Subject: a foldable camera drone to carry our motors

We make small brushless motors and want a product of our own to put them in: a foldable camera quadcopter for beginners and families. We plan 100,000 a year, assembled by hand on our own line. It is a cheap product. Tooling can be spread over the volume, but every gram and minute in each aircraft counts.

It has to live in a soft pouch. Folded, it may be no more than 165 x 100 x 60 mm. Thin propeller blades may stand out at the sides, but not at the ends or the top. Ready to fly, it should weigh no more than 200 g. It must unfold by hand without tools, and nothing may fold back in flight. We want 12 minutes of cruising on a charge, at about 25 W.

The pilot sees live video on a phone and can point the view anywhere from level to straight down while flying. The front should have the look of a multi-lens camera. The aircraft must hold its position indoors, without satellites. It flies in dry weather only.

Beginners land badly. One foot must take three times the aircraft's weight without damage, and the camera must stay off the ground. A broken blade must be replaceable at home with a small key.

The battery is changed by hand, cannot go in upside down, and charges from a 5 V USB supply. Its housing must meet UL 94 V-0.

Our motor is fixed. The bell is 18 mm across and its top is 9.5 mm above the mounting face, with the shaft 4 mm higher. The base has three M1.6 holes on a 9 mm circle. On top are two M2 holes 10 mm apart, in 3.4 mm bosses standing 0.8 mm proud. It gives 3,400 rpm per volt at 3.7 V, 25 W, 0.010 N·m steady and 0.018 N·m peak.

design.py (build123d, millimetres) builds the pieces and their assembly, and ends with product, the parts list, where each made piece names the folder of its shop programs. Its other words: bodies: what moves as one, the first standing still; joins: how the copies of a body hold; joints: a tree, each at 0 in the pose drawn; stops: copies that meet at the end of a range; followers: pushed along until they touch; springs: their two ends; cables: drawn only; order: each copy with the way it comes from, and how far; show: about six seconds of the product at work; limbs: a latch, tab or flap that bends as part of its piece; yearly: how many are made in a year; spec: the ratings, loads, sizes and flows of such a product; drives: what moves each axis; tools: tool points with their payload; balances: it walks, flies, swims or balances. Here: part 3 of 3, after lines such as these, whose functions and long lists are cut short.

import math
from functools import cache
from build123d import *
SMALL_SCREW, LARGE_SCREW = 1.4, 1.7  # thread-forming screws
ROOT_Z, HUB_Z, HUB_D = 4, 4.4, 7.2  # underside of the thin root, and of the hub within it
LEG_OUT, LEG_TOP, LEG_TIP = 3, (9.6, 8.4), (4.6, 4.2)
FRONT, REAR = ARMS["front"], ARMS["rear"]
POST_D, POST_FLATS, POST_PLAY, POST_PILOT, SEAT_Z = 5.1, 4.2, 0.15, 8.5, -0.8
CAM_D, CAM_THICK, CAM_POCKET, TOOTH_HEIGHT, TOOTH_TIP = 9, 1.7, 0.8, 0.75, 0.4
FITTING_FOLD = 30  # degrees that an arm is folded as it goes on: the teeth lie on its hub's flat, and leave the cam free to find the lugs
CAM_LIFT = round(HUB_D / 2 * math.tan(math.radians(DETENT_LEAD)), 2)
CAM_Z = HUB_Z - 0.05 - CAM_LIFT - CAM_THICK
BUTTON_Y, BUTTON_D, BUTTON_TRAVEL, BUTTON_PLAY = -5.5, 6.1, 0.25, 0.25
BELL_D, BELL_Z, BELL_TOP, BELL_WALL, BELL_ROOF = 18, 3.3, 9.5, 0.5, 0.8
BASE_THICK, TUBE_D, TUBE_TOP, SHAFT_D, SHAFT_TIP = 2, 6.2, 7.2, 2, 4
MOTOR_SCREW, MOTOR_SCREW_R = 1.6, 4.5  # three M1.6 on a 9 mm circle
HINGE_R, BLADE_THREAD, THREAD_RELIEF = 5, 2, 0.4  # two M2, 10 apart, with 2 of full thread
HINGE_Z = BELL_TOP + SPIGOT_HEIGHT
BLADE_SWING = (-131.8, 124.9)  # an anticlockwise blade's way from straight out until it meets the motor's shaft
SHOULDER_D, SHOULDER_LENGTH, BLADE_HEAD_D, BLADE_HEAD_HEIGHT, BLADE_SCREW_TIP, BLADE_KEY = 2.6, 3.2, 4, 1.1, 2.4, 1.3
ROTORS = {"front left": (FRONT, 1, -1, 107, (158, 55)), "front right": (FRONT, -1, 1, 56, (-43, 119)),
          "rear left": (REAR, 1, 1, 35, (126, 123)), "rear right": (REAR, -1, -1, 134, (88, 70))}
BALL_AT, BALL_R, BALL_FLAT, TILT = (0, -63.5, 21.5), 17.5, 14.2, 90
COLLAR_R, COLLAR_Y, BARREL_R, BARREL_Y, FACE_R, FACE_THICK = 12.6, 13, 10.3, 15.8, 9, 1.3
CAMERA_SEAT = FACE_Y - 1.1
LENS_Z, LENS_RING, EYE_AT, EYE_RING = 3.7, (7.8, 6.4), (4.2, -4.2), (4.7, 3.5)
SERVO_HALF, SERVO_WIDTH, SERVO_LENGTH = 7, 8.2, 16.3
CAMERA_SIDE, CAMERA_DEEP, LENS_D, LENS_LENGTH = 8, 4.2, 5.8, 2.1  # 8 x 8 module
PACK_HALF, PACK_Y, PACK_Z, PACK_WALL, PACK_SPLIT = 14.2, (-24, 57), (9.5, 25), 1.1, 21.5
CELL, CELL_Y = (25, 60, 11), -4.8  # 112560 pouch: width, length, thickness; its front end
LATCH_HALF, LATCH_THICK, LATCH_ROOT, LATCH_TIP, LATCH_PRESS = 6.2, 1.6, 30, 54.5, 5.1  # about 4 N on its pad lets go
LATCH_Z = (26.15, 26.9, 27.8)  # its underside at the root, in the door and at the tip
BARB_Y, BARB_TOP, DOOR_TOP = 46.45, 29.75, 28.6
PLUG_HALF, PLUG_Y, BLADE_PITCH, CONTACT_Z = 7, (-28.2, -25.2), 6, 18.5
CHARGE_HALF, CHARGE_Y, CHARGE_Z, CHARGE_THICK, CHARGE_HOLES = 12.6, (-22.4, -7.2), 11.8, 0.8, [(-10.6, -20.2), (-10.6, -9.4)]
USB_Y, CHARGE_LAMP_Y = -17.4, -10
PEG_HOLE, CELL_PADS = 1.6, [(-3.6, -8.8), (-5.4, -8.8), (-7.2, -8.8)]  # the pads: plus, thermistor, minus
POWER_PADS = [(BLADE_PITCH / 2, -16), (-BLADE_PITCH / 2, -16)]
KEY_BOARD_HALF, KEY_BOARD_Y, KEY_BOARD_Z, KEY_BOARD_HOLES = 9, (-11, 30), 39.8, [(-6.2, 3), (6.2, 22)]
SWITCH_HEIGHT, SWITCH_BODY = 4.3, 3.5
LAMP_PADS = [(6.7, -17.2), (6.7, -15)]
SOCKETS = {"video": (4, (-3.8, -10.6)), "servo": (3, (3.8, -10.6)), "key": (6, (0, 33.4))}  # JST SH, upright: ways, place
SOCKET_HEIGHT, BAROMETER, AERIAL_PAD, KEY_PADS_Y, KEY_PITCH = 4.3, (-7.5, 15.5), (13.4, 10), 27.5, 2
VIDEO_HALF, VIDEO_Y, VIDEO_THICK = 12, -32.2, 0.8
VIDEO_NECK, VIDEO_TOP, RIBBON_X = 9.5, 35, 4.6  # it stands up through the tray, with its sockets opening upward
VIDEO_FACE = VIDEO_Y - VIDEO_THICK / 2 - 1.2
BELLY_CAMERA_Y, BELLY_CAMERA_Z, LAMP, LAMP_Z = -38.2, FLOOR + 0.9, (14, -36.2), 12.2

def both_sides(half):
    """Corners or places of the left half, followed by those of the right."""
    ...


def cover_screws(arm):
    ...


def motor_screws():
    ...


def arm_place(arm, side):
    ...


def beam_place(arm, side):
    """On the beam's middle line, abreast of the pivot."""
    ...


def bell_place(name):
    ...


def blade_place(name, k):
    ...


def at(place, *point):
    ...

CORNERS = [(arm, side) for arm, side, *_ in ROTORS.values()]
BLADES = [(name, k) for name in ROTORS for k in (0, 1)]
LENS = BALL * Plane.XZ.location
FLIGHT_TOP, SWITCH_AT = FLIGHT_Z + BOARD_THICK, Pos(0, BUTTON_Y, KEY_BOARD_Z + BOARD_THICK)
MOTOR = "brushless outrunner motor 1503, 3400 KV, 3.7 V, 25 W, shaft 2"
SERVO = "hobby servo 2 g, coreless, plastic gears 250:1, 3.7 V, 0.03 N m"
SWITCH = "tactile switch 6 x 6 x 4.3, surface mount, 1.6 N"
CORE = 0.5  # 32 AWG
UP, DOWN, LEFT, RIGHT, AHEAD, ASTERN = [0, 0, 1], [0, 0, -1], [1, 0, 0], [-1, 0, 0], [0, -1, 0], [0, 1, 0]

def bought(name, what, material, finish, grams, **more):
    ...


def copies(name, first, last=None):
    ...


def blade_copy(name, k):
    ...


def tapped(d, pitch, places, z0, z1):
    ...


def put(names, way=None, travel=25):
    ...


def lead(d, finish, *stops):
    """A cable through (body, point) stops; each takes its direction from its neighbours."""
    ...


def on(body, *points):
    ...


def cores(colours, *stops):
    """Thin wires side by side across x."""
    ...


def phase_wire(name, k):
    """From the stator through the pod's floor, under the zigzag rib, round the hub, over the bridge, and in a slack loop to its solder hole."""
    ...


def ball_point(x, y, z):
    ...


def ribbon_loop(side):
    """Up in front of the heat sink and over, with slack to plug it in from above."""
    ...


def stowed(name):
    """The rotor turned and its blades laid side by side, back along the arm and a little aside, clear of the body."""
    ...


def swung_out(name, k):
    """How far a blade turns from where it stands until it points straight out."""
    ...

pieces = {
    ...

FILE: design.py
    **bought("Motor base", MOTOR, "aluminium 6061-T6", "black anodised", 0.55, threads=tapped(MOTOR_SCREW, 0.35, motor_screws(), 0, BASE_THICK)),
    **bought("Motor stator", MOTOR, "copper on silicon steel", "copper", 3.1),
    **bought("Motor bearing", MOTOR, "bearing steel", "steel", 0.2),
    **bought("Motor bell", MOTOR, "steel", "#b8b0a0 nickel", 2.9, threads=tapped(BLADE_THREAD, 0.4, both_sides([(HINGE_R, 0)]), HINGE_Z - THREAD_RELIEF, HINGE_Z - BLADE_SCREW_TIP)),
    **bought("Motor magnets", MOTOR, "neodymium", "nickel", 0.9),
    **bought("Motor clip", MOTOR, "spring steel", "blackened steel", 0.02),
    **bought("Servo case", SERVO, "acetal", "black plastic", 2),
    **bought("Servo output", SERVO, "acetal", "white plastic", 0.1),
    **bought("Front camera", "camera module 8 x 8, 1920 x 1080, 120 degree lens, with ribbon, 3.3 V 0.3 W", "plastic and glass", "black plastic", 0.5),
    **bought("Belly camera", "optical-flow camera module 8 x 8, with ribbon, 3.3 V 0.1 W", "plastic and glass", "black plastic", 0.5),
    **bought("Video module", "WiFi video module 2.4 GHz for two cameras, 3.7 V 1 W", "circuit board", "#1f4f8f plastic", 2.2),
    **bought("Heat sink", "heat sink 14 x 14 x 5, with thermal tape", "aluminium 6063-T6", "black anodised", 1.2),
    "Belly lamp": {"bought": "LED 3", "finish": "clear"},
    **bought("Switch body", SWITCH, "pa6", "black plastic", 0.25), **bought("Switch plunger", SWITCH, "pom", "grey plastic", 0.03),
    **{f"{name.title()} socket": {"bought": f"JST SH socket and plug, {ways} ways, upright", "material": "pa6", "finish": "ivory plastic", "grams": 0.15} for name, (ways, _) in SOCKETS.items()},
    **bought("Barometer foam", "open-cell foam cap 5 x 5 x 3, self-adhesive", "foam", "black foam", 0.01),
    **bought("Wire anchor", "strain relief, a bead of neutral-cure silicone", "silicone", "white rubber", 0.05),
    **bought("Grommet", "silicone grommet for a 4 mm hole, 1 mm board", "silicone", "#b8c8e0 rubber", 0.06),
    **bought("Cell", "lithium polymer pouch cell 112560, 3.7 V, 1800 mAh, 15 C, with protection board and thermistor", "foil pouch, lithium polymer", "silver foil", 36),
    **bought("Battery socket", "blade socket, 2 poles, 6 mm pitch, 30 A, with 0.6 mm lead-ins", "pa6 and plated brass", "black plastic", 0.7),
    **bought("Battery plug", "blade plug for a bulkhead, 2 poles, 6 mm pitch, 30 A", "pa6 and plated brass", "black plastic", 0.8),
    **bought("Board screw", "washer-head screw for plastics 1.4 x 4", "steel", "nickel", 0.15, threads=[{"male": True, "d": SMALL_SCREW, "pitch": -0.6, "from": [0, 0, 0], "to": [0, 0, -4]}]),
    "Motor screw": {"bought": "ISO7045 M1.6x3"},  # bought with a nylon locking patch
    **{name: {"bought": "TAPPING 1.7x8"} for name in ("Front pivot screw", "Rear pivot screw", "Hood screw")},
    **{name: {"bought": "TAPPING 1.7x6"} for name in ("Tail screw", "Tray screw", "Yoke screw")},
    **{name: {"bought": "TAPPING 1.4x6"} for name in ("Cover screw", "Cheek screw", "Ball screw")},
    **{name: {"bought": "TAPPING 1.4x5"} for name in ("Spline screw", "Key board screw")},
}

BALL_COPIES = ["Left ball half-1", "Right ball half-1", *copies("Ball screw", 1, 2), "Lens barrel-1", "Camera face-1", "Lens ring-1", *copies("Eye ring", 1, 2), "Front camera-1", "Servo case-1"]
bodies = {"body": ["Lower shell-1"], "camera ball": BALL_COPIES, "power button": ["Power button-1", "Switch plunger-1"],
          "battery": ["Battery case-1", "Battery lid-1", "Cell-1", "Charge board-1", "Battery socket-1"]}
joints = [
    {"name": "camera tilt", "type": "hinge", "on": "body", "moves": "camera ball", "at": list(BALL_AT), "axis": LEFT, "range": [0, TILT]},
    {"name": "power key", "type": "slide", "on": "body", "moves": "power button", "at": at(SWITCH_AT, 0, 0, SWITCH_HEIGHT), "axis": DOWN, "range": [0, BUTTON_TRAVEL],
     "holds_by": ["Switch plunger-1", "Switch body-1"]},
    {"name": "battery slide", "type": "slide", "on": "body", "moves": "battery", "at": [0, 0, sum(PACK_Z) / 2], "axis": ASTERN, "range": [0, 76], "comes_out": True,
     "after": {"battery latch": LATCH_PRESS}, "holds_by": ["Battery lid-1", "Upper shell-1"]},
]
drives = [{"joint": "camera tilt", "by": ["Servo case-1", "Servo output-1"], "rated": 0.01, "peak": 0.03, "speed": 60, "brake": False}]
stops = [{"joint": "power key", "at": BUTTON_TRAVEL, "between": ["Switch plunger-1", "Switch body-1"]}]
followers, springs, arm_groups, arm_steps = [], [], [], []

for n, (name, (arm, side, sense, _, _)) in enumerate(ROTORS.items(), 1):
    beam, cover = f"{name.capitalize()} arm-1", f"{name.split()[0].title()} cover-{2 - n % 2}"
    fixed = [f"Motor base-{n}", f"Motor stator-{n}", *copies("Motor bearing", 2 * n - 1, 2 * n)]
    turning = [f"Motor bell-{n}", f"Motor magnets-{n}", f"Motor clip-{n}"]
    last = sum(len(cover_screws(a)) for a, _ in CORNERS[:n])
    screws = copies("Motor screw", 3 * n - 2, 3 * n), copies("Cover screw", last + 1 - len(cover_screws(arm)), last)
    pivot, shell = at(arm_place(arm, side), 0, 0, HUB_Z), "Upper shell-1" if arm is FRONT else "Lower shell-1"
    bodies |= {f"{name} arm": [beam, cover, *fixed, *screws[0], *screws[1]], f"{name} rotor": [*turning, *copies("Blade screw", 2 * n - 1, 2 * n)], f"{name} detent": [f"Detent cam-{n}"]}
    first = {**stowed(name.replace("front", "rear")), name.replace("front", "rear") + " fold": -REAR["fold"]} if arm is FRONT else {}
    joints += [
        {"name": f"{name} fold", "type": "hinge", "on": "body", "moves": f"{name} arm", "at": pivot, "axis": [0, 0, -side * arm["hand"]], "range": [0, abs(arm["fold"])],
         "after": {**stowed(name), **first}, "holds_by": [f"Detent cam-{n}", beam], "lifted": arm is FRONT},
        {"name": f"{name} detent", "type": "slide", "on": "body", "moves": f"{name} detent", "at": pivot, "axis": UP, "range": [round(CAM_LIFT - TOOTH_HEIGHT - 0.1, 2), CAM_LIFT]},
        {"name": f"{name} rotor", "type": "hinge", "on": f"{name} arm", "moves": f"{name} rotor", "at": at(bell_place(name), 0, 0, BELL_Z), "axis": [0, 0, sense]},
    ]
    for k in (0, 1):
        bodies[f"{name} blade {k + 1}"] = [blade_copy(name, k)]
        swing = sorted(round(swung_out(name, k) + sense * angle, 1) for angle in BLADE_SWING)
        joints.append({"name": f"{name} blade {k + 1}", "type": "hinge", "on": f"{name} rotor", "moves": f"{name} blade {k + 1}", "at": at(blade_place(name, k), 0, 0, 2), "axis": UP,
                       "range": swing, "after": {f"{name} blade {2 - k}": swung_out(name, 1 - k)}, "holds_by": "load"})  # spinning holds it out, with 13 N in the hover
        stops += [{"joint": f"{name} blade {k + 1}", "at": angle, "between": [blade_copy(name, k), turning[0]]} for angle in swing]
    drives.append({"joint": f"{name} rotor", "by": [fixed[1], turning[0]], "rated": 0.01, "peak": 0.018, "speed": 60000, "brake": False})
    stops += [{"joint": f"{name} fold", "at": angle, "between": [beam, shell]} for angle in (0, abs(arm["fold"]))]
    followers.append({"joint": f"{name} detent", "between": [f"Detent cam-{n}", beam], "toward": 1})
    springs.append({"copy": f"Detent spring-{n}", "from": ["body", at(arm_place(arm, side), 0, 0, SEAT_Z)], "to": [f"{name} detent", at(arm_place(arm, side), 0, 0, CAM_Z + CAM_POCKET)]})
    arm_groups.append({"group": f"{name} arm", "steps": [put(beam), put(fixed + turning, UP), put(screws[0], DOWN), put(cover, DOWN), put(screws[1], DOWN)]})
    arm_steps.append({**put(f"@{name} arm", UP, 35), "turn": {"at": pivot, "axis": [0, 0, -side * arm["hand"]], "angle": FITTING_FOLD}})  # swung open only when its screw is home

# Rails
#   VBAT  3.7 V from the cell through its protection board (over-charge, over-discharge, short circuit), socket and plug, on two 18 AWG leads:
#         5.5 A hovering, 16 A at full throttle, 27 A for a moment. It feeds the four bridges with their controllers and, through a switch, the servo (0.3 A) and the video module (0.3 A).
#   +3V0  from the flight board's regulator, 0.15 A: processor, radio, inertial sensor, barometer, charge and belly lamps.
#   VBUS  5 V, 0.6 A from the battery's USB socket to its switching charger and its lamp; it can be plugged in only with the battery out.
# Each motor: a sensorless three-phase bridge with its own controller on the flight board, by three 26 AWG wires. No brakes or encoders.
#         Hovering takes 0.43 N a rotor, 6500 rpm and 1.9 A; full throttle gives 0.9 N at 9500 rpm and 3.8 A; speeding up takes 6.8 A for a moment.
# Servo: a timer output of the processor, by a three-way lead to the servo socket; its potentiometer is inside it.
# Cameras: a ribbon each to the video module, which a four-way lead (supply and UART) joins to the video socket. The ribbons are 4 wide, and given by their thickness
# Power key and charge lamps: a six-way lead to the key socket. The emergency stop comes by radio; pulling the battery cuts all.
# Watchdog: a timer circuit of its own on the flight board. Unless the processor keeps resetting it, it switches off all four bridges.
cables = [phase_wire(name, k) for name in ROTORS for k in range(3)]
for (x, y), colour in zip(POWER_PADS, ("red pvc", "black pvc")):
    tag = PLUG_Y[0] - 1.3
    cables += [lead(1.7, colour, *on("body", (x, tag, CONTACT_Z + 1.5), (x, tag, 32), (x, tag + 1.8, 36.5), (x, (tag + y) / 2, 38.7), (x, y - 2, 36.6), (x, y - 0.2, FLIGHT_TOP + 1.8), (x, y, FLIGHT_TOP))),
               lead(1.5, colour, *on("battery", (x, PACK_Y[0] + 5, CONTACT_Z), (x, CELL_Y - 2.5, CONTACT_Z)))]
for (x, y), colour in zip(CELL_PADS, ("red pvc", "white pvc", "black pvc")):
    cables.append(lead(0.6, colour, *on("battery", (x, CELL_Y - 2.5, CONTACT_Z), (x, CELL_Y - 4.4, 18), (x, CELL_Y - 5, 16.1), (x, y - 0.3, 14.2), (x, y, CHARGE_Z + CHARGE_THICK))))
for side in (1, -1):
    for k, ((x, y), colour) in enumerate(zip(LAMP_PADS, ("black pvc", "red pvc"))):
        leg_x, leg_y = LAMP[0] + 1.27 * (2 * k - 1), LAMP[1]
        cables.append(lead(0.6, colour, *on("body", *[(side * u, v, w) for u, v, w in ((leg_x, leg_y, LAMP_Z + 5), (11.5 + k, leg_y + 0.4, 22), (10.8 + k, leg_y + 0.6, 26), (10.6 + 0.8 * k, leg_y + 4, 31),
                                                                                     (x + 0.8 * k, y - 6, 35.5 + k), (x, y - 0.4, FLIGHT_TOP + 2.4), (x, y, FLIGHT_TOP))])))
RIBBON_Y, LEAD_Y, PLUGGED = VIDEO_FACE + 0.6, VIDEO_Y + 1.15, FLIGHT_TOP + SOCKET_HEIGHT + 1.2
VIDEO_PLUG, SERVO_PLUG, KEY_PLUG = [place for _, place in SOCKETS.values()]
KEY_LOOP = [(18, 37.6), (12, 37.7), (8.6, 38), (6.6, 35.9), (8.6, 33.7), (12, 34), (18, 34), (25.5, 34.2), (28.6, 35.8), (29.4, 38.6), (31.3, 40.1), (33.2, 38.7)]  # (y, z): slack to lift the top and pull the plug
cables += [
    lead(0.3, "#c8862a plastic", *on("camera ball", ball_point(0, CAMERA_DEEP - CAMERA_SEAT - 0.5, LENS_Z - CAMERA_SIDE / 2), ball_point(0, -9.8, -4), ball_point(0, -5, -9), ball_point(0, 3, -9)),
         *on("body", ball_point(0, 10, -4), ball_point(0, 16, 0), ball_point(0.5, 21, 4), *ribbon_loop(1))),
    lead(0.3, "#c8862a plastic", *on("body", (0, BELLY_CAMERA_Y - 3, BELLY_CAMERA_Z + CAMERA_DEEP), (-0.5, -41.2, 18), (-3.8, -41.2, 25), *ribbon_loop(-1))),
    *cores(("brown", "red", "orange"), *on("camera ball", ball_point(-3.5, 2.8, -SERVO_WIDTH / 2), ball_point(-3.2, 4, -6.6), ball_point(-1.8, 8, -6.4)),
           *on("body", ball_point(-1.3, 12, -1.6), ball_point(-1.3, 18, 2.6), (-1, -42.6, 29), (0, -40, 36), (0.4, -33, 41), (SERVO_PLUG[0] + 1.4, -23, 42), (SERVO_PLUG[0], -14, 41), (SERVO_PLUG[0], -11.3, 38.8), (*SERVO_PLUG, PLUGGED))),
    *cores(("black", "green", "white", "red"), *on("body", (-6.8, LEAD_Y, VIDEO_TOP), (-6.8, LEAD_Y + 0.4, VIDEO_TOP + 3), (-6, -27.5, 41.3), (-5, -22, 42),
                                                   (VIDEO_PLUG[0], -14, 41), (VIDEO_PLUG[0], -11.3, 38.8), (*VIDEO_PLUG, PLUGGED))),
    *[lead(CORE, "white pvc", *on("body", (KEY_PITCH * n, KEY_PADS_Y, KEY_BOARD_Z), (1.8 * n, KEY_PADS_Y - 0.7, 38.2), (1.3 * n, 24, 37.6), *[(n, y, z) for y, z in KEY_LOOP], (n, KEY_PLUG[1], PLUGGED)))
      for n in (-2.5, -1.5, -0.5, 0.5, 1.5, 2.5)],
    lead(0.6, "grey pvc", *on("body", (*AERIAL_PAD, FLIGHT_TOP), (AERIAL_PAD[0] - 0.3, AERIAL_PAD[1], 34), (11.6, 11.5, 39), (11, 18, 41), (11, 33, 40.5))),  # control aerial, a quarter wave
    lead(0.8, "grey pvc", *on("body", (7.2, LEAD_Y, VIDEO_TOP), (7.6, LEAD_Y - 0.3, 39), (7.6, -34.5, 42.8), (3, -40.5, 43.4), (-10, -41.5, 43.2))),  # video aerial; its free end is taped in the hood
]

# Posts and trunnions are greased; leads are laid in with their parts, and soldered or plugged in before the anchors are poured and the top goes on
order = [
    *arm_groups,
    {"group": "lens", "steps": [put("Lens barrel-1"), put("Front camera-1", ASTERN), put("Camera face-1", AHEAD), put(["Lens ring-1", *copies("Eye ring", 1, 2)], AHEAD)]},
    {"group": "nose", "steps": [put("Right ball half-1"), put(["Servo case-1", "Servo output-1"], LEFT), put("@lens", LEFT), put("Left ball half-1", LEFT), put(copies("Ball screw", 1, 2), LEFT),
                                put("Cheek-1", LEFT), put("Cheek-2", RIGHT), put("Spline screw-1", LEFT), put("Side cap-1", LEFT), put("Side cap-2", RIGHT),
                                put("Yoke frame-1", ASTERN), put(copies("Cheek screw", 1, 4), ASTERN)]},
    {"group": "flight board", "steps": [put("Flight board-1"), put(["Video socket-1", "Servo socket-1", "Key socket-1", "Barometer foam-1"], UP), put(copies("Grommet", 1, 4), UP)]},
    {"group": "video", "steps": [put("Video module-1"), put("Heat sink-1", AHEAD)]},
    {"group": "key board", "steps": [put("Key board-1"), put(["Switch body-1", "Switch plunger-1"], UP)]},
    {"group": "top", "steps": [put("Upper shell-1"), put(["Lamp strip-1", "Power button-1"], DOWN, 35), put("@key board", DOWN, 35), put(copies("Key board screw", 1, 2), DOWN)]},
    {"group": "battery", "steps": [put("Battery case-1"),
                                   {"put": ["Charge board-1"], "turn": {"at": [CHARGE_HALF + 0.7, USB_Y, CHARGE_Z + 2], "axis": ASTERN, "angle": 19}, "path": [[-1, 0, 0], [0, 0, 25]]},
                                   put("Cell-1", UP), put("Battery socket-1", UP), put("Battery lid-1", UP)]},
    put("Lower shell-1"), put(["Belly camera-1", *copies("Belly lamp", 1, 2)], UP, 35), put("@video", UP, 35), put("Battery plug-1", UP, 35),
    put("@nose", AHEAD), put(copies("Yoke screw", 1, 2), UP),
    put(copies("Detent spring", 1, 4), UP), put(copies("Detent cam", 1, 4), UP), *arm_steps,
    put(copies("Pivot retainer", 1, 2), UP), put(copies("Front pivot screw", 1, 2), UP),  # each pivot's own screw bites before the spring is loaded, and draws its arm down
    put("Battery tray-1", UP), put(copies("Rear pivot screw", 1, 2) + copies("Tray screw", 1, 4), UP),
    put("@flight board", UP), put(copies("Board screw", 1, 4), UP), {**put(copies("Wire anchor", 1, 4)), "in_place": "poured"},
    put("@top", UP, 35), put(copies("Tail screw", 1, 2), UP), put(copies("Pivot cap", 1, 2), UP), put(copies("Hood screw", 1, 2), DOWN),
    *[put(blade_copy(name, k), UP) for name in ROTORS for k in (1, 0)],
    put(copies("Blade screw", 1, 8), UP), put("@battery", ASTERN, 80),
]

FLYING = {f"{name} blade {k + 1}": swung_out(name, k) for name, k in BLADES}
STOWED = {joint: value + 1800 * joint.endswith("rotor") for name in ROTORS for joint, value in stowed(name).items()}

product = {
    "name": "Folding camera quadcopter",
    "yearly": 100000,
    "pieces": pieces,
    "bodies": bodies,
    "joins": [["Lamp strip-1", "Upper shell-1", "glue"], ["Front camera-1", "Lens barrel-1", "glue"], ["Lens barrel-1", "Right ball half-1", "glue"],
              *[[c, "Lower shell-1", "glue"] for c in ("Belly camera-1", *copies("Belly lamp", 1, 2))], ["Charge board-1", "Battery case-1", "glue"],
              *[[c, "Flight board-1", "glue"] for c in copies("Wire anchor", 1, 4)],
              ["Heat sink-1", "Video module-1", "glue"], *[[f"Pivot cap-{n}", f"Pivot retainer-{n}", "glue"] for n in (1, 2)], *[[f"Side cap-{n}", f"Cheek-{n}", "glue"] for n in (1, 2)],
              ["Camera face-1", "Lens barrel-1", "glue"], *[[c, "Camera face-1", "glue"] for c in ("Lens ring-1", *copies("Eye ring", 1, 2))],
              ["Barometer foam-1", "Flight board-1", "glue"], ["Cell-1", "Battery case-1", "glue"],
              *[[f"{name.title()} socket-1", "Flight board-1", "solder"] for name in SOCKETS], ["Switch body-1", "Key board-1", "solder"],
              ["Battery lid-1", "Battery case-1", "weld"]],
    "joints": joints,
    "drives": drives,
    "stops": stops,
    "followers": followers,
    "springs": springs,
    "limbs": [{"name": "battery latch", "of": "Battery lid-1", "box": [[-LATCH_HALF - 0.4, LATCH_ROOT, LATCH_Z[0] - 0.3], [LATCH_HALF + 0.4, LATCH_TIP + 1, BARB_TOP + 1]],
               "at": [0, LATCH_ROOT, LATCH_Z[0] + LATCH_THICK / 2], "axis": RIGHT, "range": [0, LATCH_PRESS]}],
    "tools": [{"on": "Camera face-1", "at": at(LENS, 0, LENS_Z, BARREL_Y), "payload_kg": 0}],
    "balances": True,  # it flies
    "cables": cables,
    "order": order,
    "show": [
        {"move": {"power key": BUTTON_TRAVEL}, "seconds": 0.2},
        {"move": {"power key": 0, **FLYING, **{f"{name} rotor": 180 for name in ROTORS}}, "seconds": 0.7},
        {"move": {"camera tilt": TILT, **{f"{name} rotor": 990 for name in ROTORS}}, "seconds": 1.3, "steady": True},
        {"move": {"camera tilt": 0, **{f"{name} rotor": 1800 for name in ROTORS}}, "seconds": 1.3, "steady": True},
        {"move": STOWED, "seconds": 0.8},
        {"move": {f"rear {side} fold": -REAR["fold"] for side in ("left", "right")}, "seconds": 1},
        {"move": {f"front {side} fold": FRONT["fold"] for side in ("left", "right")}, "seconds": 1},
    ],
    "spec": {"grams": 165,
             "volts": 3.7, "watts": 25, "run_hours": 0.2,  # cruising; it hovers on 20 W
             "loads": [{"on": "Front cover-1", "newtons": 5, "way": UP, "at": at(beam_place(FRONT, 1), FRONT["length"] + LEG_OUT, 0, -FRONT["z"])}]},  # a hard landing: three times the weight on one leg
}
